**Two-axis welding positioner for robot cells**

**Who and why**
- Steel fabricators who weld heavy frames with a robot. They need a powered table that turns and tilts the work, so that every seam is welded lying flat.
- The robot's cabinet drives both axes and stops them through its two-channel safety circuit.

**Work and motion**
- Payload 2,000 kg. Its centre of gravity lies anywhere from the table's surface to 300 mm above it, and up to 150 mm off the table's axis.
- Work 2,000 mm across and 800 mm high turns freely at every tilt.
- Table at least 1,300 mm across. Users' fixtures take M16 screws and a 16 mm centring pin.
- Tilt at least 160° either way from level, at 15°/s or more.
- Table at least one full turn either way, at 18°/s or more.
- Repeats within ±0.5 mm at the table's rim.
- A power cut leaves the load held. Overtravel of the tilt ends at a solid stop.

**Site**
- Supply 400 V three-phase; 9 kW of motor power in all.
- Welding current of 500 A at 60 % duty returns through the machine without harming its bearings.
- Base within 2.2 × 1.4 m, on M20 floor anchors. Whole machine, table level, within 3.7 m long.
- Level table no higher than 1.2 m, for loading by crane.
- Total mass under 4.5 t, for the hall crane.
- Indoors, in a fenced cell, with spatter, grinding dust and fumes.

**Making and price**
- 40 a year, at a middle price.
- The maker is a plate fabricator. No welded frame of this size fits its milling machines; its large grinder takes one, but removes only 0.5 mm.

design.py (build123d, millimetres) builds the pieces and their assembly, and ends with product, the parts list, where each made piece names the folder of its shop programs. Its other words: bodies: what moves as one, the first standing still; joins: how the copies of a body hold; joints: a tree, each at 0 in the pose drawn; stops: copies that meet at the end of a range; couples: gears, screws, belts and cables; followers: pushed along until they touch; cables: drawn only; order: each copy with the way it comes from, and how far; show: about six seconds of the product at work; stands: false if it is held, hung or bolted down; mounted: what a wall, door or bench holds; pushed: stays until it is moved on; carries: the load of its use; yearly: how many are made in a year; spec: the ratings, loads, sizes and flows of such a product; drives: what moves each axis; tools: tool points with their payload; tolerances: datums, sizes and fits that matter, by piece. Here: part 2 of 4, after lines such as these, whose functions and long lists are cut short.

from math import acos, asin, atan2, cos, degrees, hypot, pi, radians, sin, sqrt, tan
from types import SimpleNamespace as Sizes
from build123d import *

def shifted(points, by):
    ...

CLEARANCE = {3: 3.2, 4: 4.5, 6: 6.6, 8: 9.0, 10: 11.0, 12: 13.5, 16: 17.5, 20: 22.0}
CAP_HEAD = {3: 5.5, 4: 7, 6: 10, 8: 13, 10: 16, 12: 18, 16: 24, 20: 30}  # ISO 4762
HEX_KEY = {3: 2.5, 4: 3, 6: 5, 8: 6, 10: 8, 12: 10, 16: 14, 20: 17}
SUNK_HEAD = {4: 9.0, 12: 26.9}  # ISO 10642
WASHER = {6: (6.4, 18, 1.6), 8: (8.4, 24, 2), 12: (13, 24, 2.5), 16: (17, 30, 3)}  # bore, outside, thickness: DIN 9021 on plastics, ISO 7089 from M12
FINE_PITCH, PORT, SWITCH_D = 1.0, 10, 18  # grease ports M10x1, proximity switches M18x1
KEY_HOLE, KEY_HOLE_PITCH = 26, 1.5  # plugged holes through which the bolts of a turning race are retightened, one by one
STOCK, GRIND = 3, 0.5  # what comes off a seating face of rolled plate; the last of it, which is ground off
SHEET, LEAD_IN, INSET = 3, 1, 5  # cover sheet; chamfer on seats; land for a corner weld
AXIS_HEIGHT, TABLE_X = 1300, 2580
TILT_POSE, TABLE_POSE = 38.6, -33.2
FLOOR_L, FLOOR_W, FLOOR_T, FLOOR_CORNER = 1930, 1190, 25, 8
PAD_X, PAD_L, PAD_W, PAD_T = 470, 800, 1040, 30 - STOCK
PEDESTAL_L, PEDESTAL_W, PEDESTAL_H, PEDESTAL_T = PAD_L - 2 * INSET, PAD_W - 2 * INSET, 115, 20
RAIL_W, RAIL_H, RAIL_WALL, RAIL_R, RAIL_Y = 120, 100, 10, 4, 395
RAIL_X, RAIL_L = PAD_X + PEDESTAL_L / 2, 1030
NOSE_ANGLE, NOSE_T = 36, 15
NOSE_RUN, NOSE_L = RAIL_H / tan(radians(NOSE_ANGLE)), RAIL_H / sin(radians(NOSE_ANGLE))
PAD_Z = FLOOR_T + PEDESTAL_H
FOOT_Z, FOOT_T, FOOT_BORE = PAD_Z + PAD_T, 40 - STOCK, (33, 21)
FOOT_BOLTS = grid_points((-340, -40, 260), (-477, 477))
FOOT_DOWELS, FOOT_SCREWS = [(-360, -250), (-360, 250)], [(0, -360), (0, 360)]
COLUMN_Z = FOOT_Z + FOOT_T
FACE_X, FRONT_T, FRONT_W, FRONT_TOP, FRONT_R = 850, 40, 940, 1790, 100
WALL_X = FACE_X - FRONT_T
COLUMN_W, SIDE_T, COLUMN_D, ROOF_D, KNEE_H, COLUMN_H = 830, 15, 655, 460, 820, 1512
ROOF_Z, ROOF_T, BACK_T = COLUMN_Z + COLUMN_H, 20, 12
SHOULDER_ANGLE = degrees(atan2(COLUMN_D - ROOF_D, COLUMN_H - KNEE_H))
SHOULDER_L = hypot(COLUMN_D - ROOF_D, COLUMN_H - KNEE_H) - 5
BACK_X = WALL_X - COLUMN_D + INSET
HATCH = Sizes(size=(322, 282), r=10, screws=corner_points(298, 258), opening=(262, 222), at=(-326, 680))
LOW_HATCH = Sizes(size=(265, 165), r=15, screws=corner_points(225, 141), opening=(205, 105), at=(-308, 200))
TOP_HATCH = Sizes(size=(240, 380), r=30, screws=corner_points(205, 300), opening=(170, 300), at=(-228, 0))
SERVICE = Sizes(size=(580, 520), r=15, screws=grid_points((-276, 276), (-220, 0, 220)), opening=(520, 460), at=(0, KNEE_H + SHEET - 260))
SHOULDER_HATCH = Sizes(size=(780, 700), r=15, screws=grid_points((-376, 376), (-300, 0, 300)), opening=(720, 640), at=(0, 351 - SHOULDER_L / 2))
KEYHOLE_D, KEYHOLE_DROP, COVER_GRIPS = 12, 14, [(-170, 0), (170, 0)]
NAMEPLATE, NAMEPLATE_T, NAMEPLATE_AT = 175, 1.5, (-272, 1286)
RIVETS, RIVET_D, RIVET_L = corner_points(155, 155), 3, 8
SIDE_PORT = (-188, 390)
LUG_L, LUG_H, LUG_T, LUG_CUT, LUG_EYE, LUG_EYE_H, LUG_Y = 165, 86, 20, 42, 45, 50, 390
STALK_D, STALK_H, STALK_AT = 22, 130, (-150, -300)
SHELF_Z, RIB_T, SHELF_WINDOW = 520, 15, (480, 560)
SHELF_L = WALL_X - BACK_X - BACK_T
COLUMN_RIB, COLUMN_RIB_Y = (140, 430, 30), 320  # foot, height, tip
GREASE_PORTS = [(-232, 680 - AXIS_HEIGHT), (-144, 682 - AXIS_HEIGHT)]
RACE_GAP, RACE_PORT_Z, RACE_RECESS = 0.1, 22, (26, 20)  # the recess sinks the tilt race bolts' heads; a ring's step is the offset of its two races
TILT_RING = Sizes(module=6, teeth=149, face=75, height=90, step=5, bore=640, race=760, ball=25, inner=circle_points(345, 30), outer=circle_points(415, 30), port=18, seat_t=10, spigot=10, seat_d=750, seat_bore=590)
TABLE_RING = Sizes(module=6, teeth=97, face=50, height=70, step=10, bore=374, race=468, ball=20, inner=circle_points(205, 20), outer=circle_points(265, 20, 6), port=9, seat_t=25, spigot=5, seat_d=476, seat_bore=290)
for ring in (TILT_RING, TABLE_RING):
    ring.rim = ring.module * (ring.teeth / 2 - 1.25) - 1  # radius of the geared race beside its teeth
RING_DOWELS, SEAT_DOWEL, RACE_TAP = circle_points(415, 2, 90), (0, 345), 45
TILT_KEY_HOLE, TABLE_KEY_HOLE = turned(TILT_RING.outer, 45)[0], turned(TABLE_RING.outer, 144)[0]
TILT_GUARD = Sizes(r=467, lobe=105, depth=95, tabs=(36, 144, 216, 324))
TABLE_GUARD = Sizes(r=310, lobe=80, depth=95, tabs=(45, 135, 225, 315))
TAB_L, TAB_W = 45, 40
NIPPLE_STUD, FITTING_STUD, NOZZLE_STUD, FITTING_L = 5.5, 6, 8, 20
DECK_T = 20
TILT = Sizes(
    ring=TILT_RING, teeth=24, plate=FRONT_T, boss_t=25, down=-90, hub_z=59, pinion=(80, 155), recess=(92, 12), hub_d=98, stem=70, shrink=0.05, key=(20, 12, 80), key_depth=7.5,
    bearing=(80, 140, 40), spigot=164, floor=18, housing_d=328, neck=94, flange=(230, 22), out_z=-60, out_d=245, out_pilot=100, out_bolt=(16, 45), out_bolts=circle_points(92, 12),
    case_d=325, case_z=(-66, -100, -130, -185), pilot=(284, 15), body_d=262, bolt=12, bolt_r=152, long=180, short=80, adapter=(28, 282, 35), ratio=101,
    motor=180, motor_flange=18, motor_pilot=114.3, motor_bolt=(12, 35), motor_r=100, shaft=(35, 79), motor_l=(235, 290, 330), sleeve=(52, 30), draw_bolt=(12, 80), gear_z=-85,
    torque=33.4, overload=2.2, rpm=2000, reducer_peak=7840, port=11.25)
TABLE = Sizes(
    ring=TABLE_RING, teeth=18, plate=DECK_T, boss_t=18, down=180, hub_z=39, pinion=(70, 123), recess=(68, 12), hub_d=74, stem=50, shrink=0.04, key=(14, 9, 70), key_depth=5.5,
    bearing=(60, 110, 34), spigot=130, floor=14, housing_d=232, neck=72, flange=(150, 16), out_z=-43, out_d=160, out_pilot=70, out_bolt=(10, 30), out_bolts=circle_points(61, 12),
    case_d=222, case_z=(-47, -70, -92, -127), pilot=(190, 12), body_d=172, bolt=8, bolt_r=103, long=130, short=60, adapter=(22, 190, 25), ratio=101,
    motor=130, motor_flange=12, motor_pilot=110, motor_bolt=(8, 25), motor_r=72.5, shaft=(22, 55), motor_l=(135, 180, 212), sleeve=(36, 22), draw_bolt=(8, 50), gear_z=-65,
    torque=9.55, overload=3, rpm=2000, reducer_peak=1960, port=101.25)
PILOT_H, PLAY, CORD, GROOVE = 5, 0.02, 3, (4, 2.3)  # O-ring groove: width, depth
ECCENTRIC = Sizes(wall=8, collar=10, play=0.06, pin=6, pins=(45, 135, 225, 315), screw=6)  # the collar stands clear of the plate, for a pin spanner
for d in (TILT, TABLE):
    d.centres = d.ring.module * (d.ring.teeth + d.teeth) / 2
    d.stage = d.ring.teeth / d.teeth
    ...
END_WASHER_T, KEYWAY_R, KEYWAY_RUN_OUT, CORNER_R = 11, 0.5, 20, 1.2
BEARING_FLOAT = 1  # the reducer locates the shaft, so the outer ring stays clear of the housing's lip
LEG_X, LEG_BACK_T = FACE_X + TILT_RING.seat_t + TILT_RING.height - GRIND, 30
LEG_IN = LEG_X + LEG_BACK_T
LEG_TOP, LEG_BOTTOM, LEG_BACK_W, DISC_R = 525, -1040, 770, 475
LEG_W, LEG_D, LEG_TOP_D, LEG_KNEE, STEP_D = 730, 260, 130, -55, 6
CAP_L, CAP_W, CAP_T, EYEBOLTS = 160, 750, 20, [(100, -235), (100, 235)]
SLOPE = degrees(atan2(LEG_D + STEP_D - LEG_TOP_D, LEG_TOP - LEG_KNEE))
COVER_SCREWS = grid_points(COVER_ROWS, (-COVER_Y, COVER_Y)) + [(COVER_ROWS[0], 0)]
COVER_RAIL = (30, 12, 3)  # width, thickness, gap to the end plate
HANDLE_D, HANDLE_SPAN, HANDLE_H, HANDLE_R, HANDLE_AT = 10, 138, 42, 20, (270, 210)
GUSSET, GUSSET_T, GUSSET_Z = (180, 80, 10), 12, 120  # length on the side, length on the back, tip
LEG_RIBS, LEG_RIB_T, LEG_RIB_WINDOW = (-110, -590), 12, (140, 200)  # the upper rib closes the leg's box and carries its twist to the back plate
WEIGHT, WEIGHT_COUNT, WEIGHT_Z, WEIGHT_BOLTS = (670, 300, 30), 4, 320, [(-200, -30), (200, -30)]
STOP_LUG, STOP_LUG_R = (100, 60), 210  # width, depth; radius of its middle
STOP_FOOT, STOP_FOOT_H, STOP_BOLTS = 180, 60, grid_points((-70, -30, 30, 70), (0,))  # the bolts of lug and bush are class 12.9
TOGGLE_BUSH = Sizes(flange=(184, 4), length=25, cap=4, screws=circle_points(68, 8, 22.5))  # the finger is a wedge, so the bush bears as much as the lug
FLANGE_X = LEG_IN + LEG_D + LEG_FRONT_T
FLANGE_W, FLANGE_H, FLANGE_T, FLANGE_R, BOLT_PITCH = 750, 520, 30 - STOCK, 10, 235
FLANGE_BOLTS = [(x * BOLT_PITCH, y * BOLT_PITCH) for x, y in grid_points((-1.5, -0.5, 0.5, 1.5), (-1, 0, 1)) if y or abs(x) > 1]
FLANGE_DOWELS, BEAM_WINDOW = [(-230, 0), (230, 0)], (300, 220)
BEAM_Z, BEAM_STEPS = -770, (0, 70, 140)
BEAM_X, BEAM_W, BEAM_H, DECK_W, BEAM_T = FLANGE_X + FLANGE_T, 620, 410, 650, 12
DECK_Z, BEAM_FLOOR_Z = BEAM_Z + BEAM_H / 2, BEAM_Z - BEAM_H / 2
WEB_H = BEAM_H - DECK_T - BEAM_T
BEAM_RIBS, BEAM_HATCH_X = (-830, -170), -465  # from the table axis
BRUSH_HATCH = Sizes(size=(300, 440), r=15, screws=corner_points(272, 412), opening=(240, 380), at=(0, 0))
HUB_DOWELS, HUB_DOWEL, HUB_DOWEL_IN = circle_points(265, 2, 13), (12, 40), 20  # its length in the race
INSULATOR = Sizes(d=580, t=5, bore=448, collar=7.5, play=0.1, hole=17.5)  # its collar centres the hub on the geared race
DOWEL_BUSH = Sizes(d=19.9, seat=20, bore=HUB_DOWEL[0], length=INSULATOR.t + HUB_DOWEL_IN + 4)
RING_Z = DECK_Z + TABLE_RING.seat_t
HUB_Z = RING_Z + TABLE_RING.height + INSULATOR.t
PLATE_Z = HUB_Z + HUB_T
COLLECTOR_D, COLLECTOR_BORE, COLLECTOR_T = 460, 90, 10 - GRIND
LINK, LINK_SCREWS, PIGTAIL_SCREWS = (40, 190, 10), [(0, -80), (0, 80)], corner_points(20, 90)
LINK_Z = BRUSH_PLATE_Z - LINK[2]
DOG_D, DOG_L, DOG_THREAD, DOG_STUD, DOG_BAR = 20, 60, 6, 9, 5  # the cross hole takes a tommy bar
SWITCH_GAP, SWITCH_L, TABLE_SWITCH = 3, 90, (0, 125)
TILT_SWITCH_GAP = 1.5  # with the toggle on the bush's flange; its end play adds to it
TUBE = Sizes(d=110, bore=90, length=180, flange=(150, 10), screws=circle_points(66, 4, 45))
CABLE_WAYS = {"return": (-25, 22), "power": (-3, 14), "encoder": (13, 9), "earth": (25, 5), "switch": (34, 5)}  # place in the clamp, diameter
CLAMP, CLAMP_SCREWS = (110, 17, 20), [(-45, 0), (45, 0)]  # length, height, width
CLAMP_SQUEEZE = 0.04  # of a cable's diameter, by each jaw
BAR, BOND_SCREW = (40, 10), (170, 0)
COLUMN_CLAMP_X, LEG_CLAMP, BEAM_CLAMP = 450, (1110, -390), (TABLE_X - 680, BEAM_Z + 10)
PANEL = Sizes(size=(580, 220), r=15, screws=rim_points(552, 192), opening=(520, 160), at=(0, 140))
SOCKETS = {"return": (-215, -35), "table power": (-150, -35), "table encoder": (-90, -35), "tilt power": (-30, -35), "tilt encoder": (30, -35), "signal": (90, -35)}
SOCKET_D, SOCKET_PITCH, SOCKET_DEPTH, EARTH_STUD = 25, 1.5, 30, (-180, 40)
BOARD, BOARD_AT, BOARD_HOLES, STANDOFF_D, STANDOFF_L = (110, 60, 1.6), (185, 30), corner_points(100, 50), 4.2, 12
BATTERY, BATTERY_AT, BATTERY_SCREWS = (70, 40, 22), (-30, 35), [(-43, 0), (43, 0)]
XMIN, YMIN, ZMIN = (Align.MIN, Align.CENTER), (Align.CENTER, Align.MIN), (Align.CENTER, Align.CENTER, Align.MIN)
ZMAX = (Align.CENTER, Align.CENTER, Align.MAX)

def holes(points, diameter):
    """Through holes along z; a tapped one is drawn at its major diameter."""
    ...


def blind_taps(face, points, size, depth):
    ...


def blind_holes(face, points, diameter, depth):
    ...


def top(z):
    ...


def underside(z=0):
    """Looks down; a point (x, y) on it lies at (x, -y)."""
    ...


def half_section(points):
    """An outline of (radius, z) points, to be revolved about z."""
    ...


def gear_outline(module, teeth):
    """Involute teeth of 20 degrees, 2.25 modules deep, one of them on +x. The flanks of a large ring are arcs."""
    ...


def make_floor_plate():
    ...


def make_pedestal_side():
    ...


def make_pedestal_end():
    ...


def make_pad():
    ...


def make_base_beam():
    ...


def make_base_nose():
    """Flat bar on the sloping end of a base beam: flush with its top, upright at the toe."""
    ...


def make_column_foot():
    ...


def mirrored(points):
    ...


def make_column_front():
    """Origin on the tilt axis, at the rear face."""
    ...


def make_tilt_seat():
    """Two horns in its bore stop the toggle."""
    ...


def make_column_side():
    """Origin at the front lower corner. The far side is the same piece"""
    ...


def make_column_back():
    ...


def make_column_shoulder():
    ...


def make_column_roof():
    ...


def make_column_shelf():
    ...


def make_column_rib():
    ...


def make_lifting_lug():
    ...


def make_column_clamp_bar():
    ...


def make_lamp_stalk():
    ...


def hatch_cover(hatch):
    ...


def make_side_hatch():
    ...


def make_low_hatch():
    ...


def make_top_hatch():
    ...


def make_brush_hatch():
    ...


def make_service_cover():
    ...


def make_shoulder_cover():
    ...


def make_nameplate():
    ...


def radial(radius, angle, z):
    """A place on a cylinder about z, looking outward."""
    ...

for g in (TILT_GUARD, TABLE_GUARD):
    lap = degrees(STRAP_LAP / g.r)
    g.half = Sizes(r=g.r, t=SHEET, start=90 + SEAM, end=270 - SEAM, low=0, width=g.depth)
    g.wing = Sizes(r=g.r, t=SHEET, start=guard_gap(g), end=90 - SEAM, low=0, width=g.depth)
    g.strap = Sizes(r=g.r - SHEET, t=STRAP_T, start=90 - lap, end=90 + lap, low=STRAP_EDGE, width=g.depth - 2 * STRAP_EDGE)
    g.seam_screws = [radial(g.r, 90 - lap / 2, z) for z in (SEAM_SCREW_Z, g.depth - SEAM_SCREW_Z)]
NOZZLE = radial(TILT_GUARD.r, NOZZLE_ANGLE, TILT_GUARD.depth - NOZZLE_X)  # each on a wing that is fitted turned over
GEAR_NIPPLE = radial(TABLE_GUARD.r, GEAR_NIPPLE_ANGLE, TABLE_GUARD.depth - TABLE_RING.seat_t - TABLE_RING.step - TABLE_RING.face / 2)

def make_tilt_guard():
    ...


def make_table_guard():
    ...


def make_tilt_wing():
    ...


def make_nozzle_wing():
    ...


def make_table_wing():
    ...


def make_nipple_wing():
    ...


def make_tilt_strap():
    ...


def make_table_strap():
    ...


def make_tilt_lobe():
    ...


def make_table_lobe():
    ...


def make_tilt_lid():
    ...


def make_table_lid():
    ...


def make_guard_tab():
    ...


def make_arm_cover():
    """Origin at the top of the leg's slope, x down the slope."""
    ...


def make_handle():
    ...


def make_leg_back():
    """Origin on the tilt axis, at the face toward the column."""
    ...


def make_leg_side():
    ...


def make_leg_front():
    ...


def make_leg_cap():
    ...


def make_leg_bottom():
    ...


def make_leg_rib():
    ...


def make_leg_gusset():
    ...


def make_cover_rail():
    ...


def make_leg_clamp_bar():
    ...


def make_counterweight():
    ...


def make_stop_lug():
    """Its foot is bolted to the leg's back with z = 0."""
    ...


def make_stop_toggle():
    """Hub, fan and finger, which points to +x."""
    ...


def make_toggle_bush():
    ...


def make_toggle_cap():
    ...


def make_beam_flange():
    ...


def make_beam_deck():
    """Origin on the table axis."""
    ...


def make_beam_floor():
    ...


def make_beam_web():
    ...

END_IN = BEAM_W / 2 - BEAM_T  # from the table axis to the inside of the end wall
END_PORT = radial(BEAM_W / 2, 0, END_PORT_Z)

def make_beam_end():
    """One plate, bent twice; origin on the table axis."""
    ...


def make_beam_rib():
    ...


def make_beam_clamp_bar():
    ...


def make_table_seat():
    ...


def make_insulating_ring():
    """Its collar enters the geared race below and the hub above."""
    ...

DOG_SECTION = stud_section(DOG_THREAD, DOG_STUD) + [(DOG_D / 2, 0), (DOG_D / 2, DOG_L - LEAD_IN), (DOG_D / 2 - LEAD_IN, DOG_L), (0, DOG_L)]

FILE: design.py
def make_switch_dog():
    with BuildPart() as dog:
        revolve(half_section(DOG_SECTION), Axis.Z)
        with Locations(radial(DOG_D / 2, 0, DOG_L / 2)):
            Hole(DOG_BAR / 2)
    return dog.part


# ================================================================ drives
def boss_outside(d, stock=0):
    rim, neck = d.housing_d / 2, d.boss_neck / 2
    return [(rim, -stock), (rim, d.boss_t), (neck, d.boss_t), (neck, d.wall - 3), (neck - 3, d.wall)]


def boss_bolts(d):
    return shifted(d.long_bolts, (0, -d.throw))


def drive_boss(d):
    """Welded into the carrying plate in a jig that stands on the ring's seat; then its face and bore are ground true to that seat."""
    with BuildPart() as boss:
        revolve(half_section(boss_outside(d) + [(d.seat_bore / 2, d.wall), (d.seat_bore / 2, 0)]), Axis.Z)
        holes(boss_bolts(d), d.bolt)
    return boss.part


def housing_outside(d):
    r, s, z = d.housing_d / 2, (d.spigot - ECCENTRIC.play) / 2, d.case_z[1]
    return [(r - LEAD_IN, z), (r, z + LEAD_IN), (r, -LEAD_IN), (r - LEAD_IN, 0), (s, 0), (s, d.nose - LEAD_IN), (s - LEAD_IN, d.nose)]


def housing_inside(d):
    pilot, room, seat, z, lip = d.pilot[0] / 2, d.body_d / 2 + 2, d.bearing[1] / 2, d.case_z[1], d.hub_z + BEARING_FLOAT
    return [(pilot + LEAD_IN, z), (pilot, z + LEAD_IN), (pilot, z + d.pilot[1] + 1), (room, z + d.pilot[1] + 1), (room, -d.floor),
            (seat + LEAD_IN, -d.floor), (seat, LEAD_IN - d.floor), (seat, lip), (seat - 5, lip), (seat - 5, d.nose)]


def drive_housing(d):
    """Carries the reducer and the pinion's bearing in line."""
    with BuildPart() as housing:
        revolve(half_section(housing_outside(d) + housing_inside(d)[::-1]), Axis.Z)
        holes(d.long_bolts, CLEARANCE[d.bolt])
        blind_taps(underside(d.case_z[1]), d.short_bolts, d.bolt, d.tap_depth)
    return housing.part


def eccentric_outside(d):
    r = (d.seat_bore - ECCENTRIC.play) / 2
    return [(r - LEAD_IN, 0), (r, LEAD_IN), (r, d.nose - LEAD_IN), (r - LEAD_IN, d.nose)]


def eccentric_inside(d):
    return [(d.spigot / 2 + LEAD_IN, 0), (d.spigot / 2, LEAD_IN), (d.spigot / 2, d.nose - LEAD_IN), (d.spigot / 2 + LEAD_IN, d.nose)]


def collar_hole(d, angle):
    return Pos(0, d.throw) * radial((d.seat_bore - ECCENTRIC.play) / 2, angle, d.wall + ECCENTRIC.collar / 2)


def eccentric(d):
    """Between the housing's spigot and the boss's bore; origin on the pinion's axis. With the drive's bolts slack it is turned
    until the mesh has its backlash; then the bolts and its set screw are tightened."""
    with BuildPart() as bush:
        revolve(Pos(0, d.throw) * half_section(eccentric_outside(d) + [(0, d.nose), (0, 0)]), Axis((0, d.throw, 0), (0, 0, 1)))
        revolve(half_section(eccentric_inside(d) + [(0, d.nose), (0, 0)]), Axis.Z, mode=Mode.SUBTRACT)
        with Locations(*[collar_hole(d, a) for a in ECCENTRIC.pins]):
            Hole(ECCENTRIC.pin / 2, 2 * ECCENTRIC.wall)
        with Locations(collar_hole(d, 0)):
            Hole(ECCENTRIC.screw / 2, 2 * ECCENTRIC.wall)
    return bush.part


def adapter_outside(d):
    r, body = d.housing_d / 2, d.adapter[1] / 2
    return [(body - LEAD_IN, d.motor_z), (body, d.motor_z + LEAD_IN), (body, d.head_z), (r - LEAD_IN, d.head_z), (r, d.head_z + LEAD_IN), (r, d.case_z[2] - LEAD_IN), (r - LEAD_IN, d.case_z[2])]


def adapter_inside(d):
    pilot, room, bore, z = d.pilot[0] / 2, d.body_d / 2 + 2, d.motor_pilot / 2, d.case_z[2]
    return [(pilot + LEAD_IN, z), (pilot, z - LEAD_IN), (pilot, z - d.pilot[1] - 1), (room, z - d.pilot[1] - 1), (room, d.cavity_z), (bore, d.cavity_z),
            (bore, d.motor_z + GROOVE[1]), (bore + GROOVE[0], d.motor_z + GROOVE[1]), (bore + GROOVE[0], d.motor_z)]


def adapter_ports(d):
    """Grease goes in at the bottom, and the plug at the top lets the air out; the table's drive lies so with the arm tilted by 90 degrees."""
    return [radial(d.adapter[1] / 2, d.port + a, d.port_z) for a in (0, 180)]


def motor_adapter(d):
    """Closes the reducer's grease room and takes the servo motor's pilot and four screws."""
    with BuildPart() as adapter:
        revolve(half_section(adapter_outside(d) + adapter_inside(d)), Axis.Z)
        holes(d.bolts, CLEARANCE[d.bolt])
        blind_taps(underside(d.motor_z), d.motor_bolts, d.motor_bolt[0], 1.5 * d.motor_bolt[0] + 3)
        with Locations(*adapter_ports(d)):
            Hole(PORT / 2, 12)
    return adapter.part


def shaft_section(d, stock=0):
    pilot, flange, neck, seat, stem = (d.out_pilot - PLAY) / 2, d.flange[0] / 2, d.neck / 2, d.bearing[0] / 2 + 0.005 + stock, (d.stem + d.shrink) / 2 + stock
    back, front, step, end = d.out_z - PILOT_H, d.out_z + d.flange[1], d.hub_z - 0.5, d.washer_z - 1
    return [(0, back), (pilot - LEAD_IN, back), (pilot, back + LEAD_IN), (pilot, d.out_z), (flange - LEAD_IN, d.out_z), (flange, d.out_z + LEAD_IN), (flange, front - LEAD_IN), (flange - LEAD_IN, front),
            (neck + 3, front), (neck, front + 3), (neck, d.bearing_z), (seat, d.bearing_z), (seat, step - LEAD_IN - stock), (seat - LEAD_IN - stock, step), (stem, step), (stem, end - LEAD_IN - stock), (stem - LEAD_IN - stock, end), (0, end)]


def key_seats(d):
    """The floors of the two DIN 6885 keyways, which run out under the end washer."""
    return [Rot(0, 0, a) * Location(Plane((d.stem / 2 - d.key_depth, 0, d.key_z), x_dir=(0, 0, 1), z_dir=(1, 0, 0))) for a in (0, 180)]


def pinion_shaft(d):
    with BuildPart() as shaft:
        revolve(half_section(shaft_section(d)), Axis.Z)
        holes(d.out_bolts, CLEARANCE[d.out_bolt[0]])
        blind_taps(top(d.washer_z - 1), [(0, 0)], 12, 28)
        with BuildSketch(*key_seats(d)), Locations((KEYWAY_RUN_OUT / 2, 0)):
            SlotOverall(d.key[2] + KEYWAY_RUN_OUT, d.key[0])
        extrude(amount=d.key[1], mode=Mode.SUBTRACT)
        with BuildSketch(top(d.out_z)):  # for the O-ring that keeps the reducer's grease from the screw holes
            Circle(d.groove_r + GROOVE[0] / 2)
            Circle(d.groove_r - GROOVE[0] / 2, mode=Mode.SUBTRACT)
        extrude(amount=GROOVE[1], mode=Mode.SUBTRACT)
    return shaft.part


def pinion_outside(d):
    tip, hub, z = d.ring.module * (d.teeth / 2 + 1), d.hub_d / 2, d.hub_z
    return [(hub - LEAD_IN, z), (hub, z + LEAD_IN), (hub, d.pinion[0]), (tip - 2, d.pinion[0]), (tip, d.pinion[0] + 2), (tip, d.pinion[1] - 2), (tip - 2, d.pinion[1])]


def pinion_inside(d, stock=0):
    bore, z = d.stem / 2 - stock, d.hub_z
    return [(d.recess[0] / 2, d.pinion[1]), (d.recess[0] / 2, d.washer_z), (bore, d.washer_z), (bore, z + LEAD_IN + stock), (d.stem / 2 + LEAD_IN, z)]


def keyway_span(d):
    return d.stem + 2 * (d.key[1] - d.key_depth + 0.4)


def pinion(d):
    """Shrunk onto its stem, which carries the rated torque without play; the keys share the peak."""
    with BuildPart() as gear:
        revolve(half_section(pinion_outside(d) + pinion_inside(d)), Axis.Z)
        corners = (pinion_outside(d)[2], pinion_inside(d)[1])
        fillet([e for e in gear.edges().filter_by(GeomType.CIRCLE) if (round(e.radius), round(e.arc_center.Z)) in corners], CORNER_R)
        extrude(gear_outline(d.ring.module, d.teeth), amount=d.pinion[1], dir=(0, 0, 1), mode=Mode.INTERSECT)
        with BuildSketch():
            RectangleRounded(keyway_span(d), d.key[0], KEYWAY_R)
        extrude(amount=d.pinion[1], mode=Mode.SUBTRACT)
    return gear.part


def end_washer(d):
    with BuildPart() as washer:
        Cylinder(d.recess[0] / 2 - 1, END_WASHER_T, align=ZMIN)
        with Locations(top(END_WASHER_T)):
            CounterSinkHole(CLEARANCE[12] / 2, SUNK_HEAD[12] / 2, counter_sink_angle=90)
    return washer.part


def make_tilt_boss():
    return drive_boss(TILT)


def make_table_boss():
    return drive_boss(TABLE)


def make_tilt_housing():
    return drive_housing(TILT)


def make_table_housing():
    return drive_housing(TABLE)


def make_tilt_eccentric():
    return eccentric(TILT)


def make_table_eccentric():
    return eccentric(TABLE)


def make_tilt_adapter():
    return motor_adapter(TILT)


def make_table_adapter():
    return motor_adapter(TABLE)


def make_tilt_shaft():
    return pinion_shaft(TILT)


def make_table_shaft():
    return pinion_shaft(TABLE)


def make_tilt_pinion():
    return pinion(TILT)


def make_table_pinion():
    return pinion(TABLE)


def make_tilt_end_washer():
    return end_washer(TILT)


def make_table_end_washer():
    return end_washer(TABLE)


# ================================================================ cable ways and electrics
TUBE_OUTSIDE = [(TUBE.flange[0] / 2, -TUBE.flange[1]), (TUBE.flange[0] / 2, 0), (TUBE.d / 2, 0), (TUBE.d / 2, TUBE.length - LEAD_IN), (TUBE.d / 2 - LEAD_IN, TUBE.length)]
TUBE_INSIDE = [(TUBE.bore / 2 + 4, TUBE.length), (TUBE.bore / 2, TUBE.length - 4), (TUBE.bore / 2, 4 - TUBE.flange[1]), (TUBE.bore / 2 + 4, -TUBE.flange[1])]


def make_cable_tube():
    with BuildPart() as tube:
        revolve(half_section(TUBE_OUTSIDE + TUBE_INSIDE), Axis.Z)
        holes(TUBE.screws, CLEARANCE[6])
    return tube.part


def make_cable_clamp():
    """One jaw of a pair; the cables run along z, on y = 0."""
    with BuildPart() as jaw:
        with BuildSketch():
            Rectangle(*CLAMP[:2], align=YMIN)
            for place, diameter in CABLE_WAYS.values():
                with Locations((place, -CLAMP_SQUEEZE * diameter)):
                    Circle(diameter / 2, mode=Mode.SUBTRACT)
        extrude(amount=CLAMP[2] / 2, both=True)
        with Locations(Plane.XZ):
            holes(CLAMP_SCREWS, CLEARANCE[6])
    return jaw.part


def make_connector_plate():
    """z = 0 is the outside."""
    with BuildPart() as plate:
        add(hatch_cover(PANEL))
        holes(list(SOCKETS.values()), SOCKET_D + 0.4)
        holes(shifted(BOARD_HOLES, BOARD_AT), STANDOFF_D)
        holes(shifted(BATTERY_SCREWS, BATTERY_AT), 3)
        holes([EARTH_STUD], 6)
    return plate.part


def make_junction_board():
    with BuildPart() as board:
        Box(*BOARD, align=ZMIN)
        holes(BOARD_HOLES, CLEARANCE[3])
    return board.part


# ================================================================ bought units
def race_section(ring, play):
    """The parting between the two races, bulging round the balls."""
    r, mid, b = ring.race / 2 + play, ring.height / 2, ring.ball / 2
    return [(r, mid - b), (r + b, mid), (r, mid + b)]


def race_port(ring):
    """The grease port in the inner race's bore, looking toward the axis."""
    return radial(ring.bore / 2, ring.port, RACE_PORT_Z) * Rot(180, 0, 0)


def inner_race(ring, hole, depth):
    high, bore = ring.height - ring.step, ring.bore / 2
    with BuildPart() as race:
        revolve(half_section([(bore + LEAD_IN, 0), (ring.race / 2, 0), *race_section(ring, 0), (ring.race / 2, high), (bore, high), (bore, LEAD_IN)]), Axis.Z)
        blind_holes(underside(), ring.inner, hole, depth)
        with Locations(race_port(ring)):
            Cylinder(PORT, 2, align=ZMIN, mode=Mode.SUBTRACT)
            Hole(PORT / 2, 10)
        if ring is TILT_RING:
            blind_holes(underside(), mirrored([SEAT_DOWEL]), 16, 25)
    return race.part


def geared_race(ring):
    bore = ring.race / 2 + RACE_GAP
    with BuildPart() as race:
        extrude(top(ring.step) * gear_outline(ring.module, ring.teeth), amount=ring.face, dir=(0, 0, 1))
        with Locations(top(ring.step)):
            Cylinder(ring.rim, ring.height - ring.step, align=ZMIN)
        revolve(half_section([(0, 0), (bore, 0), *race_section(ring, RACE_GAP), (bore, ring.height), (0, ring.height)]), Axis.Z, mode=Mode.SUBTRACT)
        holes(ring.outer, CLEARANCE[16])
        if ring is TILT_RING:
            blind_holes(underside(ring.step), ring.outer, *RACE_RECESS)
            blind_holes(top(ring.height), RING_DOWELS, 16, 25)
        else:
            blind_holes(top(ring.height), HUB_DOWELS, DOWEL_BUSH.seat, DOWEL_BUSH.length - INSULATOR.t)
    return race.part


def ring_grooves(d):
    return [d.case_z[1] + d.pilot[1] / 2, d.case_z[2] - d.pilot[1] / 2]


def reducer_case(d):
    front, high, low, rear = d.case_z
    body, pilot, bore = d.body_d / 2, (d.pilot[0] - PLAY) / 2, d.out_d / 2 + 0.1
    with BuildPart() as case:
        revolve(half_section([(bore, front), (body, front), (body, high + d.pilot[1]), (pilot, high + d.pilot[1]), (pilot, high), (d.case_d / 2, high), (d.case_d / 2, low), (pilot, low),
                              (pilot, low - d.pilot[1]), (body, low - d.pilot[1]), (body, rear), (bore, rear), (bore, low), (bore + 8, low), (bore + 8, high), (bore, high)]), Axis.Z)
        z, w = ring_grooves(d)[1], GROOVE[0] / 2
        revolve(half_section([(pilot - GROOVE[1], z - w), (pilot, z - w), (pilot, z + w), (pilot - GROOVE[1], z + w)]), Axis.Z, mode=Mode.SUBTRACT)
        holes(d.bolts, CLEARANCE[d.bolt])
    return case.part


def reducer_output(d):
    front, high, low, rear = d.case_z
    r, sleeve, stem, tip = d.out_d / 2, d.sleeve[0] / 2 + 1, d.sleeve[1] / 2 + 0.5, d.motor_z + d.shaft[1] + 14
    with BuildPart() as output:
        revolve(half_section([(d.out_pilot / 2, d.out_z - LEAD_IN), (d.out_pilot / 2 + LEAD_IN, d.out_z), (r, d.out_z), (r, high - 0.1), (r + 8, high - 0.1), (r + 8, low + 0.1), (r, low + 0.1), (r, rear), (sleeve, rear), (sleeve, tip),
                              (stem, tip), (stem, d.out_z - PILOT_H - 1), (d.out_pilot / 2, d.out_z - PILOT_H - 1)]), Axis.Z)
        blind_holes(top(d.out_z), d.out_bolts, d.out_bolt[0], 2 * d.out_bolt[0])
    return output.part


def motor_key(d):
    """Width, height above the axis and length of the key in the motor shaft."""
    return (10, 20.5, 60) if d is TILT else (8, 14, 40)


def input_gear(d):
    """Supplied with the reducer. Origin at the motor's face."""
    width, height, _ = motor_key(d)
    with BuildPart() as gear:
        with Locations(top(8)):
            Cylinder(d.sleeve[0] / 2, d.shaft[1] + 2, align=ZMIN)
            Cylinder(d.sleeve[1] / 2, d.gear_z - d.motor_z - 8, align=ZMIN)
        Cylinder(d.shaft[0] / 2, d.shaft[1], align=ZMIN, mode=Mode.SUBTRACT)
        Box(height + 0.3, width, d.shaft[1], align=(Align.MIN, Align.CENTER, Align.MIN), mode=Mode.SUBTRACT)
        Hole(CLEARANCE[d.draw_bolt[0]] / 2)
    return gear.part


def motor_plugs(d):
    """Where the power and brake lead and the encoder lead end: x, z."""
    return (d.motor / 2 + 40, 35 - d.motor_l[0]), (d.motor * 0.32 + 28, -(d.motor_l[1] + d.motor_l[2]) / 2)


def motor_stator(d):
    with BuildPart() as motor:
        with BuildSketch() as flange:
            Rectangle(d.motor, d.motor)
            chamfer(flange.vertices(), d.motor * 0.07)
        extrude(amount=-d.motor_flange)
        with BuildSketch() as frame:
            Rectangle(d.motor, d.motor)
            chamfer(frame.vertices(), d.motor * 0.31)
        extrude(amount=-d.motor_l[0])
        Cylinder((d.motor_pilot - PLAY) / 2, PILOT_H, align=ZMIN)
        x, z = motor_plugs(d)[0]
        with Locations(Plane.YZ.offset(d.motor / 2)), Locations((0, z)):
            Box(46, 46, 12, align=ZMIN)
            Cylinder(17, x - d.motor / 2, align=ZMIN)
        holes(d.motor_bolts, CLEARANCE[d.motor_bolt[0]])
        Hole(d.shaft[0] / 2 + 0.05)
        with Locations(top(-25)):
            Cylinder(d.motor * 0.28 + 0.5, d.motor_l[0] - 50, align=ZMAX, mode=Mode.SUBTRACT)
    return motor.part


def motor_rotor(d):
    width, height, length = motor_key(d)
    with BuildPart() as rotor:
        with Locations(top(d.shaft[1])):
            Cylinder(d.shaft[0] / 2, d.shaft[1] + d.motor_l[1] + 15, align=ZMAX)
        with Locations(top(-25.1)):
            Cylinder(d.motor * 0.28, d.motor_l[0] - 50.2, align=ZMAX)
        with Locations(top(d.shaft[1] - 5)):
            Box(height, width, length, align=(Align.MIN, Align.CENTER, Align.MAX))
        blind_holes(top(d.shaft[1]), [(0, 0)], d.draw_bolt[0], 2.5 * d.draw_bolt[0])
    return rotor.part


def motor_brake(d):
    with BuildPart() as brake:
        with Locations(top(-d.motor_l[0])):
            Cylinder(d.motor * 0.46, d.motor_l[1] - d.motor_l[0], align=ZMAX)
        Hole(d.shaft[0] / 2 + 0.5)
    return brake.part


def motor_encoder(d):
    x, z = motor_plugs(d)[1]
    with BuildPart() as encoder:
        with Locations(top(-d.motor_l[1])):
            Cylinder(d.motor * 0.32, d.motor_l[2] - d.motor_l[1], align=ZMAX)
        with Locations(Plane.YZ), Locations((0, z)):
            Cylinder(11, x, align=ZMIN)
        blind_holes(top(-d.motor_l[1]), [(0, 0)], d.shaft[0] + 1, 16)
    return encoder.part


def bearing_ring(d, outer):
    bore, outside, width = d.bearing
    r, b = (bore + outside) / 4, (outside - bore) * 0.14
    play = 0.05 * outer
    race = [(r + play, 0), (r + play, width / 2 - b), (r + b + play, width / 2), (r + play, width / 2 + b), (r + play, width)]
    edge, inward = (outside / 2, -LEAD_IN) if outer else (bore / 2, LEAD_IN)
    with BuildPart() as ring:
        revolve(half_section([(edge, LEAD_IN), (edge + inward, 0), *race, (edge + inward, width), (edge, width - LEAD_IN)]), Axis.Z)
    return ring.part


def parallel_key(d):
    with BuildPart() as key:
        with BuildSketch():
            SlotOverall(d.key[2], d.key[0])
        extrude(amount=d.key[1])
    return key.part


def o_ring(bore):
    with BuildPart() as ring:
        Torus((bore + CORD) / 2, CORD / 2)
    return ring.part


def hexagon(across, z, height, mode=Mode.ADD):
    with BuildSketch(top(z), mode=Mode.PRIVATE) as sketch:
        RegularPolygon(across / 2, 6, major_radius=False)
    extrude(sketch.sketch, amount=height, dir=(0, 0, 1), mode=mode)


def cap_screw(size, length):
    with BuildPart() as screw:
        Cylinder(size / 2, length, align=ZMAX)
        Cylinder(CAP_HEAD[size] / 2, size, align=ZMIN)
        hexagon(HEX_KEY[size], 0.45 * size, size, Mode.SUBTRACT)
    return screw.part


def button_screw(size, length):
    r, h = 0.875 * size, 0.55 * size
    with BuildPart() as screw:
        revolve(half_section([(0, -length), (size / 2, -length), (size / 2, 0), (r, 0), (r, 0.15 * h), (0.75 * r, 0.65 * h), (0.42 * r, h), (0, h)]), Axis.Z)
        hexagon(HEX_KEY[size] - 1, 0.3 * h, h, Mode.SUBTRACT)
    return screw.part


def sunk_screw(size, length):
    r, head = size / 2, SUNK_HEAD[size] / 2
    with BuildPart() as screw:
        revolve(half_section([(0, -length), (r, -length), (r, r - head), (head, 0), (0, 0)]), Axis.Z)
        hexagon(0.8 * HEX_KEY[size], -0.4 * size, size, Mode.SUBTRACT)
    return screw.part


def washer(size):
    bore, outside, thickness = WASHER[size]
    with BuildPart() as disc:
        Cylinder(outside / 2, thickness, align=ZMIN)
        Hole(bore / 2)
    return disc.part


def nut(size, across, height):
    with BuildPart() as blank:
        hexagon(across, 0, height)
        Hole(size / 2)
    return blank.part


def set_screw(size, length):
    with BuildPart() as screw:
        Cylinder(size / 2, length, align=ZMAX)
        hexagon(size / 2, -size / 2, size, Mode.SUBTRACT)
    return screw.part


def screw_plug():
    """DIN 908 M26x1.5."""
    with BuildPart() as plug:
        Cylinder(KEY_HOLE / 2, 12, align=ZMAX)
        Cylinder(15.5, 4, align=ZMIN)
        hexagon(12, -4, 8, Mode.SUBTRACT)
    return plug.part


def drive_rivet():
    """ISO 8746."""
    r = RIVET_D / 2
    with BuildPart() as rivet:
        revolve(half_section([(0, -RIVET_L), (r, -RIVET_L), (r, 0), (2.6, 0), (2.2, 1.1), (1.2, 1.8), (0, 2)]), Axis.Z)
    return rivet.part


def pin(diameter, length, bore=0):
    with BuildPart() as rod:
        Cylinder(diameter / 2, length, align=ZMIN)
        if bore:
            Hole(bore / 2)
    return rod.part


def dowel(diameter, length):
    with BuildPart() as rod:
        Cylinder(diameter / 2, length, align=ZMIN)
        chamfer(rod.edges().filter_by(GeomType.CIRCLE), diameter / 10)
    return rod.part


def eyebolt():
    """DIN 580 M20."""
    with BuildPart() as eye:
        revolve(half_section([(0, -30), (10, -30), (10, 0), (20, 0), (20, 7), (12, 16), (0, 16)]), Axis.Z)
        with Locations((0, 0, 37)):
            Torus(28, 8, rotation=(0, 90, 0))
    return eye.part


def port_fitting(across, height, tip, length):
    """A grease nipple, plug or hose fitting with an M10x1 stud."""
    with BuildPart() as fitting:
        Cylinder(PORT / 2, length, align=ZMAX)
        hexagon(across, 0, 5)
        Cylinder(tip / 2, height, align=ZMIN)
    return fitting.part


def proximity_switch():
    """Senses at z = 0; the plug is at the far end."""
    with BuildPart() as switch:
        Cylinder(SWITCH_D / 2, SWITCH_L, align=ZMAX)
        Cylinder(6, SWITCH_L + 12, align=ZMAX)
    return switch.part


def socket(shell):
    """Keyed panel socket with an M25 neck, which points to +z."""
    with BuildPart() as body:
        Cylinder(shell / 2 + 3, 4, align=ZMAX)
        Cylinder(shell / 2, 26, align=ZMAX)
        Cylinder(SOCKET_D / 2, 16, align=ZMIN)
        Cylinder(SOCKET_D / 2 - 1.5, SOCKET_DEPTH, align=ZMIN)
        with Locations(top(-8)):
            Cylinder(shell / 2 - 3, 18, align=ZMAX, mode=Mode.SUBTRACT)
        with Locations((shell / 2 - 3, 0, -8)):
            Box(3, 3, 18, align=ZMAX)
    return body.part


def battery_box():
    with BuildPart() as box:
        Box(*BATTERY, align=ZMIN)
        Box(2 * BATTERY_SCREWS[1][0] + 12, 14, SHEET, align=ZMIN)
        holes(BATTERY_SCREWS, CLEARANCE[3])
    return box.part


def cable_lug(size):
    """Angled: its barrel points down from the palm."""
    with BuildPart() as lug:
        with BuildSketch():
            SlotCenterPoint((size.offset / 2, 0), (0, 0), size.palm[0])
        extrude(amount=-size.palm[1])
        with Locations((size.offset, 0)):
            Cylinder(size.barrel[0] / 2, size.barrel[1], align=ZMAX)
        Hole(size.hole / 2)
    return lug.part


# ================================================================ places
def frame(origin, x, z):
    return Location(Plane(origin, x_dir=x, z_dir=z))


def spread(place, points, z=0.0):
    return [place * Pos(x, y, z) for x, y in points]


def facing_x(x, y=0, z=0):
    return frame((x, y, z), (0, 1, 0), (1, 0, 0))


def facing_viewer(x, y, z):
    return frame((x, y, z), (1, 0, 0), (0, -1, 0))


def mesh_angle(d, toward):
    """The pinion's turn that puts its teeth in the gaps of a ring on which it lies at the angle toward."""
    return 180 + 180 / d.teeth + toward * d.stage


FLIP = Rot(180, 0, 0)
ARM = Pos(0, 0, AXIS_HEIGHT) * Rot(TILT_POSE, 0, 0)
SEAT = ARM * Pos(TABLE_X, 0, 0)
TURNTABLE = SEAT * Rot(0, 0, TABLE_POSE)
FRONT = facing_x(WALL_X, 0, AXIS_HEIGHT)
SIDES = [facing_viewer(WALL_X, y, COLUMN_Z) for y in (SIDE_T - COLUMN_W / 2, COLUMN_W / 2)]
BACK = facing_x(BACK_X, 0, COLUMN_Z)

SHOULDER = Pos(BACK_X + BACK_T, 0, COLUMN_Z + KNEE_H) * Rot(0, SHOULDER_ANGLE, 0) * facing_x(-BACK_T, 0, SHOULDER_L / 2)
ROOF = Pos(WALL_X, 0, ROOF_Z)
PANEL_PLACE = BACK * Pos(*PANEL.at, -SHEET)
LEG_BACK = ARM * facing_x(LEG_X)
COVER = ARM * Pos(LEG_IN + LEG_TOP_D, 0, LEG_TOP) * Rot(0, 90 - SLOPE, 0)
FLANGE = ARM * facing_x(FLANGE_X, 0, BEAM_Z)
TILT_GUARD.place = frame((FACE_X, 0, AXIS_HEIGHT), (0, 0, -1), (1, 0, 0))
TABLE_GUARD.place = SEAT * Pos(0, 0, DECK_Z) * Rot(0, 0, 180)
for g in (TILT_GUARD, TABLE_GUARD):
    g.sides = [g.place, g.place * Pos(0, 0, g.depth) * FLIP]
SEAM_SCREWS = [side * screw for g in (TILT_GUARD, TABLE_GUARD) for side in g.sides for screw in g.seam_screws]
TILT.place = TILT_GUARD.place * Pos(TILT.centres, 0, -TILT.wall)
TABLE.place = TABLE_GUARD.place * Pos(TABLE.centres, 0, -TABLE.wall)
TILT.turning = TILT.place * Rot(0, 0, mesh_angle(TILT, -90 - TILT_POSE))
TABLE.turning = TABLE.place * Rot(0, 0, mesh_angle(TABLE, 180 - TABLE_POSE))
for d in (TILT, TABLE):
    d.motor_place, d.lock = d.place * Pos(0, 0, d.motor_z), d.place * collar_hole(d, 0)
    d.seal = round(d.pilot[0] - 2 * GROOVE[1] - 0.4), round(d.motor_pilot), round(2 * d.groove_r + GROOVE[0] - 2 * CORD)
SIDE_FACES = [SIDES[0] * Pos(0, 0, SIDE_T), SIDES[1]]
HATCHES = [SIDE_FACES[0] * Pos(*HATCH.at), SIDE_FACES[1] * Pos(*HATCH.at) * FLIP]
LOW_HATCHES = [SIDE_FACES[0] * Pos(*LOW_HATCH.at), SIDE_FACES[1] * Pos(*LOW_HATCH.at) * FLIP]
ROOF_HATCH = ROOF * Pos(*TOP_HATCH.at, ROOF_T)
OUTWARD = Rot(0, 180, 0)
SERVICE_COVERS = [BACK * Pos(*SERVICE.at) * OUTWARD, SEAT * Pos(BEAM_HATCH_X, 0, BEAM_FLOOR_Z) * OUTWARD]
SHOULDER_COVER, BRUSH_COVER = SHOULDER * Pos(*SHOULDER_HATCH.at) * OUTWARD, SEAT * Pos(0, 0, BEAM_FLOOR_Z) * OUTWARD
HUNG_COVERS = [(SERVICE_COVERS[0], SERVICE), (SERVICE_COVERS[1], SERVICE), (SHOULDER_COVER, SHOULDER_HATCH)]
TABS = [g.place * Rot(0, 0, a) * Pos(g.r + TAB_L / 2, 0) for g in (TILT_GUARD, TABLE_GUARD) for a in g.tabs]
CLAMPS = [facing_x(COLUMN_CLAMP_X, 0, AXIS_HEIGHT), ARM * frame((LEG_CLAMP[0], 0, LEG_CLAMP[1]), (0, 1, 0), (0, 0, -1)), ARM * frame((BEAM_CLAMP[0], 0, BEAM_CLAMP[1]), (0, 1, 0), (-1, 0, 0))]
BARS = [clamp * Pos(0, -CLAMP[1], 0) * Rot(-90, 0, 0) for clamp in CLAMPS]
BONDS = [bar * Pos(*BOND_SCREW) for bar in BARS[::2]]
TOGGLE_Z = FRONT_T + TOGGLE_BUSH.flange[1]
TILT_SWITCH_Z = TOGGLE_Z - TILT_SWITCH_GAP
TABLE_SWITCH_Z = PLATE_Z - COLLECTOR_T - DOG_L - SWITCH_GAP
LUG_PLACE = SEAT * Pos(0, 0, LINK_Z)
PIGTAIL_LUGS = [LUG_PLACE * Pos(x, y) * Rot(0, 0, 90 if y > 0 else -90) for x, y in PIGTAIL_SCREWS]
STOP_PLACE = LEG_BACK * Pos(0, STOP_LUG_R, GRIND)
TILT_RACE, TABLE_RACE = FRONT * Pos(0, 0, FRONT_T + TILT_RING.seat_t), SEAT * Pos(0, 0, RING_Z)
BEAM_END = SEAT * Pos(0, 0, BEAM_FLOOR_Z + BEAM_T)
NOZZLES = [TILT_GUARD.sides[1] * NOZZLE, TABLE_GUARD.sides[1] * GEAR_NIPPLE]
SIDE_NIPPLES, RACE_NIPPLE = [SIDE_FACES[0] * Pos(*SIDE_PORT), SIDE_FACES[1] * Pos(*SIDE_PORT) * FLIP], BEAM_END * END_PORT
# A tapped hole through a wall couples what is screwed into its two ends.
FITTINGS = [FRONT * Pos(*GREASE_PORTS[0], FRONT_T), FRONT * Pos(*GREASE_PORTS[0]) * FLIP, *[nipple * Pos(0, 0, -SIDE_T) * FLIP for nipple in SIDE_NIPPLES],
            TILT_RACE * race_port(TILT_RING), TABLE_RACE * race_port(TABLE_RING), RACE_NIPPLE * Pos(0, 0, -BEAM_T) * FLIP]


def placed(piece, places):
    return [place * piece for place in places]


def screwed(screw, place, points, z=0.0, under=False):
    """Screws with their heads on the level z of a place; under: heads below it."""
    return placed(screw, [p * FLIP if under else p for p in spread(place, points, z)])


if __name__ == "__main__":
    hatch_screw, sunk_end_screw, nipple, plug = button_screw(6, 12), sunk_screw(12, 35), port_fitting(11, 12, 6.5, NIPPLE_STUD), port_fitting(13, 6, 11, FITTING_STUD)
    big_dowel, lock_screw, signal_socket = dowel(16, 45), set_screw(ECCENTRIC.screw, ECCENTRIC.wall), socket(27)
    assembly = Compound(children=[
        Location() * make_floor_plate(),  # Floor plate-1
        *placed(make_pedestal_side(), [facing_viewer(PAD_X, y, FLOOR_T) for y in (PEDESTAL_T - PEDESTAL_W / 2, PEDESTAL_W / 2)]),  # Pedestal side
        *placed(make_pedestal_end(), [facing_x(x, 0, FLOOR_T) for x in (PAD_X - PEDESTAL_L / 2, RAIL_X - PEDESTAL_T)]),  # Pedestal end
        Pos(PAD_X, 0, PAD_Z) * make_pad(),  # Pad-1
        *placed(make_base_beam(), [Pos(RAIL_X, y, FLOOR_T + RAIL_H / 2) for y in (-RAIL_Y, RAIL_Y)]),  # Base beam
        *placed(make_base_nose(), [Pos(RAIL_X + RAIL_L - NOSE_RUN, y, FLOOR_T + RAIL_H) * Rot(0, NOSE_ANGLE, 0) for y in (-RAIL_Y, RAIL_Y)]),  # Base nose

        Pos(PAD_X, 0, FOOT_Z) * make_column_foot(),  # Column foot-1
        FRONT * make_column_front(),  # Column front-1
        FRONT * Pos(0, 0, FRONT_T) * make_tilt_seat(),  # Tilt seat-1
        TILT.place * Pos(0, TILT.throw) * make_tilt_boss(),  # Tilt boss-1
        *placed(make_column_side(), SIDES),  # Column side
        BACK * make_column_back(),  # Column back-1
        SHOULDER * make_column_shoulder(),  # Column shoulder-1
        ROOF * make_column_roof(),  # Column roof-1
        Pos(WALL_X - SHELF_L / 2, 0, SHELF_Z) * make_column_shelf(),  # Column shelf-1
        *placed(make_column_rib(), [frame((WALL_X, y - RIB_T / 2, SHELF_Z + RIB_T), (-1, 0, 0), (0, 1, 0)) for y in (-COLUMN_RIB_Y, COLUMN_RIB_Y)]),  # Column rib
        BARS[0] * make_column_clamp_bar(),  # Column clamp bar-1
        *placed(make_lifting_lug(), [facing_viewer(WALL_X - LUG_L / 2, y + LUG_T / 2, ROOF_Z + ROOF_T) for y in (-LUG_Y, LUG_Y)]),  # Lifting lug
        *placed(big_dowel, spread(Pos(PAD_X, 0, FOOT_Z), FOOT_DOWELS, -25)),  # Foot dowel
        *screwed(cap_screw(20, 45), Pos(PAD_X, 0, COLUMN_Z - FOOT_BORE[1]), FOOT_BOLTS),  # Foot bolt
        ROOF * Pos(*STALK_AT, ROOF_T) * make_lamp_stalk(),  # Lamp stalk-1
        SIDE_FACES[0] * Pos(*NAMEPLATE_AT) * make_nameplate(),  # Nameplate-1
        *screwed(drive_rivet(), SIDE_FACES[0] * Pos(*NAMEPLATE_AT), RIVETS, NAMEPLATE_T),  # Nameplate rivet
        *placed(make_side_hatch(), HATCHES),  # Side hatch
        *placed(make_low_hatch(), LOW_HATCHES),  # Low hatch
        ROOF_HATCH * make_top_hatch(),  # Top hatch-1
        *placed(make_service_cover(), SERVICE_COVERS),  # Service cover
        SHOULDER_COVER * make_shoulder_cover(),  # Shoulder cover-1
        BRUSH_COVER * make_brush_hatch(),  # Brush hatch-1
        *[s for k in (0, 1) for s in screwed(hatch_screw, HATCHES[k], HATCH.screws, SHEET) + screwed(hatch_screw, LOW_HATCHES[k], LOW_HATCH.screws, SHEET)],  # Hatch screw
        *screwed(hatch_screw, ROOF_HATCH, TOP_HATCH.screws, SHEET),  # Hatch screw
        *[s for place, hatch in HUNG_COVERS + [(BRUSH_COVER, BRUSH_HATCH)] for s in screwed(hatch_screw, place, hatch.screws, SHEET)],  # Service screw

        TILT_GUARD.place * make_tilt_guard(),  # Tilt guard-1
        TILT_GUARD.sides[0] * make_tilt_wing(),  # Tilt wing-1
        TILT_GUARD.sides[1] * make_nozzle_wing(),  # Nozzle wing-1
        *placed(make_tilt_strap(), TILT_GUARD.sides),  # Tilt strap
        TILT.place * Pos(0, 0, TILT.wall) * make_tilt_lobe(),  # Tilt lobe-1
        TILT.place * Pos(0, 0, TILT.wall + TILT_GUARD.depth - SHEET) * make_tilt_lid(),  # Tilt lid-1
        TABLE_GUARD.place * make_table_guard(),  # Table guard-1
        TABLE_GUARD.sides[0] * make_table_wing(),  # Table wing-1
        TABLE_GUARD.sides[1] * make_nipple_wing(),  # Nipple wing-1
        *placed(make_table_strap(), TABLE_GUARD.sides),  # Table strap
        TABLE.place * Pos(0, 0, TABLE.wall) * make_table_lobe(),  # Table lobe-1
        TABLE.place * Pos(0, 0, TABLE.wall + TABLE_GUARD.depth - SHEET) * make_table_lid(),  # Table lid-1
        *placed(make_guard_tab(), TABS),  # Guard tab
        *placed(button_screw(8, 16), [tab * Pos(0, 0, SHEET) for tab in TABS]),  # Guard screw
        *placed(sunk_screw(4, 8), SEAM_SCREWS),  # Seam screw
        *placed(port_fitting(13, FITTING_L, 11, FITTING_STUD), FITTINGS),  # Hose fitting
        NOZZLES[0] * port_fitting(13, FITTING_L, 11, NOZZLE_STUD),  # Gear nozzle-1
        NOZZLES[1] * port_fitting(11, 12, 6.5, NOZZLE_STUD),  # Gear nipple-1
        *placed(nut(PORT, 16, 5), [place * Pos(0, 0, -SHEET - 0.1) * FLIP for place in NOZZLES]),  # Nozzle nut
        *placed(nipple, SIDE_NIPPLES + [d.place * adapter_ports(d)[0] for d in (TILT, TABLE)] + [RACE_NIPPLE]),  # Grease nipple
        *placed(plug, [d.place * adapter_ports(d)[1] for d in (TILT, TABLE)]),  # Grease plug

        TILT_RACE * inner_race(TILT_RING, 16, RACE_TAP),  # Tilt inner race-1
        LEG_BACK * Pos(0, 0, GRIND - TILT_RING.height) * geared_race(TILT_RING),  # Tilt geared race-1
        *screwed(cap_screw(16, 90), FRONT, TILT_RING.inner, under=True),  # Tilt seat bolt
        *screwed(cap_screw(16, 90), LEG_BACK, TILT_RING.outer, GRIND + TILT_RING.step + RACE_RECESS[1] - TILT_RING.height, under=True),  # Tilt race bolt
        *placed(big_dowel, spread(LEG_BACK, RING_DOWELS, -20)),  # Race dowel
        TILT_RACE * Pos(*SEAT_DOWEL, -25) * big_dowel,  # Seat dowel-1
        *placed(screw_plug(), [FRONT * Pos(*TILT_KEY_HOLE) * FLIP, SEAT * Pos(*TABLE_KEY_HOLE, DECK_Z - DECK_T) * FLIP]),  # Key hole plug

        FRONT * Pos(0, 0, FRONT_T) * make_toggle_bush(),  # Toggle bush-1
        FRONT * Pos(0, 0, TOGGLE_Z) * Rot(0, 0, -90) * make_stop_toggle(),  # Stop toggle-1
        FRONT * Pos(0, 0, FRONT_T + TOGGLE_BUSH.length) * make_toggle_cap(),  # Toggle cap-1
        *screwed(cap_screw(10, 45), FRONT, TOGGLE_BUSH.screws, FRONT_T + TOGGLE_BUSH.length + TOGGLE_BUSH.cap),  # Toggle screw
        STOP_PLACE * make_stop_lug(),  # Stop lug-1
        STOP_PLACE * Pos(0, 0, -20) * big_dowel,  # Stop dowel-1
        *screwed(cap_screw(20, 60), STOP_PLACE, STOP_BOLTS, LEG_BACK_T - GRIND),  # Stop bolt

        TILT.place * make_tilt_housing(),  # Tilt housing-1
        TILT.place * make_tilt_adapter(),  # Tilt adapter-1
        TILT.place * reducer_case(TILT),  # Tilt reducer case-1
        TILT.turning * reducer_output(TILT),  # Tilt reducer output-1
        TILT.motor_place * input_gear(TILT),  # Tilt input gear-1
        TILT.turning * make_tilt_shaft(),  # Tilt shaft-1
        TILT.turning * make_tilt_pinion(),  # Tilt pinion-1
        TILT.turning * Pos(0, 0, TILT.washer_z) * make_tilt_end_washer(),  # Tilt end washer-1
        *placed(parallel_key(TILT), [TILT.turning * seat for seat in key_seats(TILT)]),  # Tilt key
        TILT.turning * Pos(0, 0, TILT.bearing_z) * bearing_ring(TILT, False),  # Tilt bearing inner-1
        TILT.place * Pos(0, 0, TILT.bearing_z) * bearing_ring(TILT, True),  # Tilt bearing outer-1
        TILT.motor_place * motor_stator(TILT),  # Tilt motor-1
        TILT.motor_place * motor_rotor(TILT),  # Tilt rotor-1
        TILT.motor_place * motor_brake(TILT),  # Tilt brake-1
        TILT.motor_place * motor_encoder(TILT),  # Tilt encoder-1
        TILT.place * Pos(0, 0, ring_grooves(TILT)[1]) * o_ring(TILT.seal[0]),  # Tilt reducer seal-1
        TILT.motor_place * Pos(0, 0, GROOVE[1] / 2) * o_ring(TILT.seal[1]),  # Tilt motor seal-1
        TILT.turning * Pos(0, 0, TILT.out_z + GROOVE[1] / 2) * o_ring(TILT.seal[2]),  # Tilt output seal-1
        TILT.place * Pos(0, 0, TILT.gear_z) * cap_screw(*TILT.draw_bolt),  # Tilt draw bolt-1
        *screwed(cap_screw(*TILT.out_bolt), TILT.turning, TILT.out_bolts, TILT.out_z + TILT.flange[1]),  # Tilt output bolt
        *screwed(cap_screw(TILT.bolt, TILT.short), TILT.place, TILT.short_bolts, TILT.head_z, under=True),  # Tilt case bolt
        *screwed(cap_screw(TILT.bolt, TILT.long), TILT.place, TILT.long_bolts, TILT.head_z, under=True),  # Tilt drive bolt
        *screwed(cap_screw(*TILT.motor_bolt), TILT.motor_place, TILT.motor_bolts, -TILT.motor_flange, under=True),  # Tilt motor screw
        TILT.place * make_tilt_eccentric(),  # Tilt eccentric-1
        TILT.lock * lock_screw,  # Tilt lock screw-1
        TILT.turning * Pos(0, 0, TILT.washer_z + END_WASHER_T) * sunk_end_screw,  # Tilt end screw-1

        TABLE.place * make_table_housing(),  # Table housing-1
        TABLE.place * make_table_adapter(),  # Table adapter-1
        TABLE.place * reducer_case(TABLE),  # Table reducer case-1
        TABLE.turning * reducer_output(TABLE),  # Table reducer output-1
        TABLE.motor_place * input_gear(TABLE),  # Table input gear-1
        TABLE.turning * make_table_shaft(),  # Table shaft-1
        TABLE.turning * make_table_pinion(),  # Table pinion-1
        TABLE.turning * Pos(0, 0, TABLE.washer_z) * make_table_end_washer(),  # Table end washer-1
        *placed(parallel_key(TABLE), [TABLE.turning * seat for seat in key_seats(TABLE)]),  # Table key
        TABLE.turning * Pos(0, 0, TABLE.bearing_z) * bearing_ring(TABLE, False),  # Table bearing inner-1
        TABLE.place * Pos(0, 0, TABLE.bearing_z) * bearing_ring(TABLE, True),  # Table bearing outer-1
        TABLE.motor_place * motor_stator(TABLE),  # Table motor-1
        TABLE.motor_place * motor_rotor(TABLE),  # Table rotor-1
        TABLE.motor_place * motor_brake(TABLE),  # Table brake-1
        TABLE.motor_place * motor_encoder(TABLE),  # Table encoder-1
        TABLE.place * Pos(0, 0, ring_grooves(TABLE)[1]) * o_ring(TABLE.seal[0]),  # Table reducer seal-1
        TABLE.motor_place * Pos(0, 0, GROOVE[1] / 2) * o_ring(TABLE.seal[1]),  # Table motor seal-1
        TABLE.turning * Pos(0, 0, TABLE.out_z + GROOVE[1] / 2) * o_ring(TABLE.seal[2]),  # Table output seal-1
        TABLE.place * Pos(0, 0, TABLE.gear_z) * cap_screw(*TABLE.draw_bolt),  # Table draw bolt-1
        *screwed(cap_screw(*TABLE.out_bolt), TABLE.turning, TABLE.out_bolts, TABLE.out_z + TABLE.flange[1]),  # Table output bolt
        *screwed(cap_screw(TABLE.bolt, TABLE.short), TABLE.place, TABLE.short_bolts, TABLE.head_z, under=True),  # Table case bolt
        *screwed(cap_screw(TABLE.bolt, TABLE.long), TABLE.place, TABLE.long_bolts, TABLE.head_z, under=True),  # Table drive bolt
        *screwed(cap_screw(*TABLE.motor_bolt), TABLE.motor_place, TABLE.motor_bolts, -TABLE.motor_flange, under=True),  # Table motor screw
        TABLE.place * make_table_eccentric(),  # Table eccentric-1
        TABLE.lock * lock_screw,  # Table lock screw-1
        TABLE.turning * Pos(0, 0, TABLE.washer_z + END_WASHER_T) * sunk_end_screw,  # Table end screw-1

        LEG_BACK * make_leg_back(),  # Leg back-1
        *placed(make_leg_side(), [ARM * facing_viewer(LEG_IN, y, 0) for y in (SIDE_T - LEG_W / 2, LEG_W / 2)]),  # Leg side
        ARM * facing_x(LEG_IN + LEG_D) * make_leg_front(),  # Leg front-1
        ARM * Pos(LEG_X, 0, LEG_TOP) * make_leg_cap(),  # Leg cap-1
        ARM * Pos(LEG_IN + LEG_D / 2, 0, LEG_BOTTOM + INSET) * make_leg_bottom(),  # Leg bottom-1
        *placed(make_leg_rib(), [ARM * Pos(LEG_IN + LEG_D / 2, 0, z - LEG_RIB_T / 2) for z in LEG_RIBS]),  # Leg rib
        *placed(make_leg_gusset(), [ARM * frame((LEG_IN, s * LEG_W / 2, z - s * GUSSET_T / 2), (1, 0, 0), (0, 0, s)) for s in (-1, 1) for z in (-GUSSET_Z, GUSSET_Z)]),  # Leg gusset
        COVER * Pos(COVER_RAIL[2] + COVER_RAIL[0] / 2, 0) * make_cover_rail(),  # Cover rail-1
        BARS[1] * make_leg_clamp_bar(),  # Leg clamp bar-1
        *placed(eyebolt(), spread(ARM * Pos(LEG_X, 0, LEG_TOP), EYEBOLTS, CAP_T)),  # Eyebolt
        *placed(make_counterweight(), [LEG_BACK * Pos(0, WEIGHT_Z, LEG_BACK_T + k * WEIGHT[2]) for k in range(WEIGHT_COUNT)]),  # Counterweight
        *screwed(cap_screw(20, 150), LEG_BACK * Pos(0, WEIGHT_Z), WEIGHT_BOLTS, LEG_BACK_T + WEIGHT_COUNT * WEIGHT[2]),  # Weight bolt
        COVER * make_arm_cover(),  # Arm cover-1
        *placed(make_handle(), spread(COVER, [(HANDLE_AT[0], -HANDLE_AT[1]), HANDLE_AT], SHEET)),  # Handle
        *placed(make_handle(), [grip * Rot(0, 0, 90) for place, _ in HUNG_COVERS for grip in spread(place, COVER_GRIPS, SHEET)]),  # Handle
        *screwed(hatch_screw, COVER, COVER_SCREWS, SHEET),  # Cover screw

        FLANGE * make_beam_flange(),  # Beam flange-1
        SEAT * Pos(0, 0, DECK_Z - DECK_T) * make_beam_deck(),  # Beam deck-1
        SEAT * Pos(0, 0, BEAM_FLOOR_Z) * make_beam_floor(),  # Beam floor-1
        *placed(make_beam_web(), [ARM * facing_viewer(BEAM_X, y, BEAM_FLOOR_Z + BEAM_T) for y in (-END_IN, BEAM_W / 2)]),  # Beam web
        BEAM_END * make_beam_end(),  # Beam end-1
        *placed(make_beam_rib(), [SEAT * facing_x(x, 0, BEAM_FLOOR_Z + BEAM_T + WEB_H / 2) for x in BEAM_RIBS]),  # Beam rib
        BARS[2] * make_beam_clamp_bar(),  # Beam clamp bar-1
        SEAT * Pos(0, 0, DECK_Z) * make_table_seat(),  # Table seat-1
        TABLE.place * Pos(0, TABLE.throw) * make_table_boss(),  # Table boss-1
        *placed(big_dowel, spread(FLANGE, FLANGE_DOWELS, -22)),  # Beam dowel
        *placed(washer(16), spread(FLANGE, FLANGE_BOLTS, FLANGE_T)),  # Beam washer
        *screwed(cap_screw(16, 55), FLANGE, FLANGE_BOLTS, FLANGE_T + WASHER[16][2]),  # Beam bolt

        TABLE_RACE * inner_race(TABLE_RING, CLEARANCE[16], TABLE_RING.height),  # Table inner race-1
        TURNTABLE * Pos(0, 0, RING_Z) * geared_race(TABLE_RING),  # Table geared race-1
        *screwed(cap_screw(16, 80), SEAT, TABLE_RING.inner, RING_Z + TABLE_RING.height - TABLE_RING.step),  # Table seat bolt
        TURNTABLE * Pos(0, 0, HUB_Z - INSULATOR.t) * make_insulating_ring(),  # Insulating ring-1
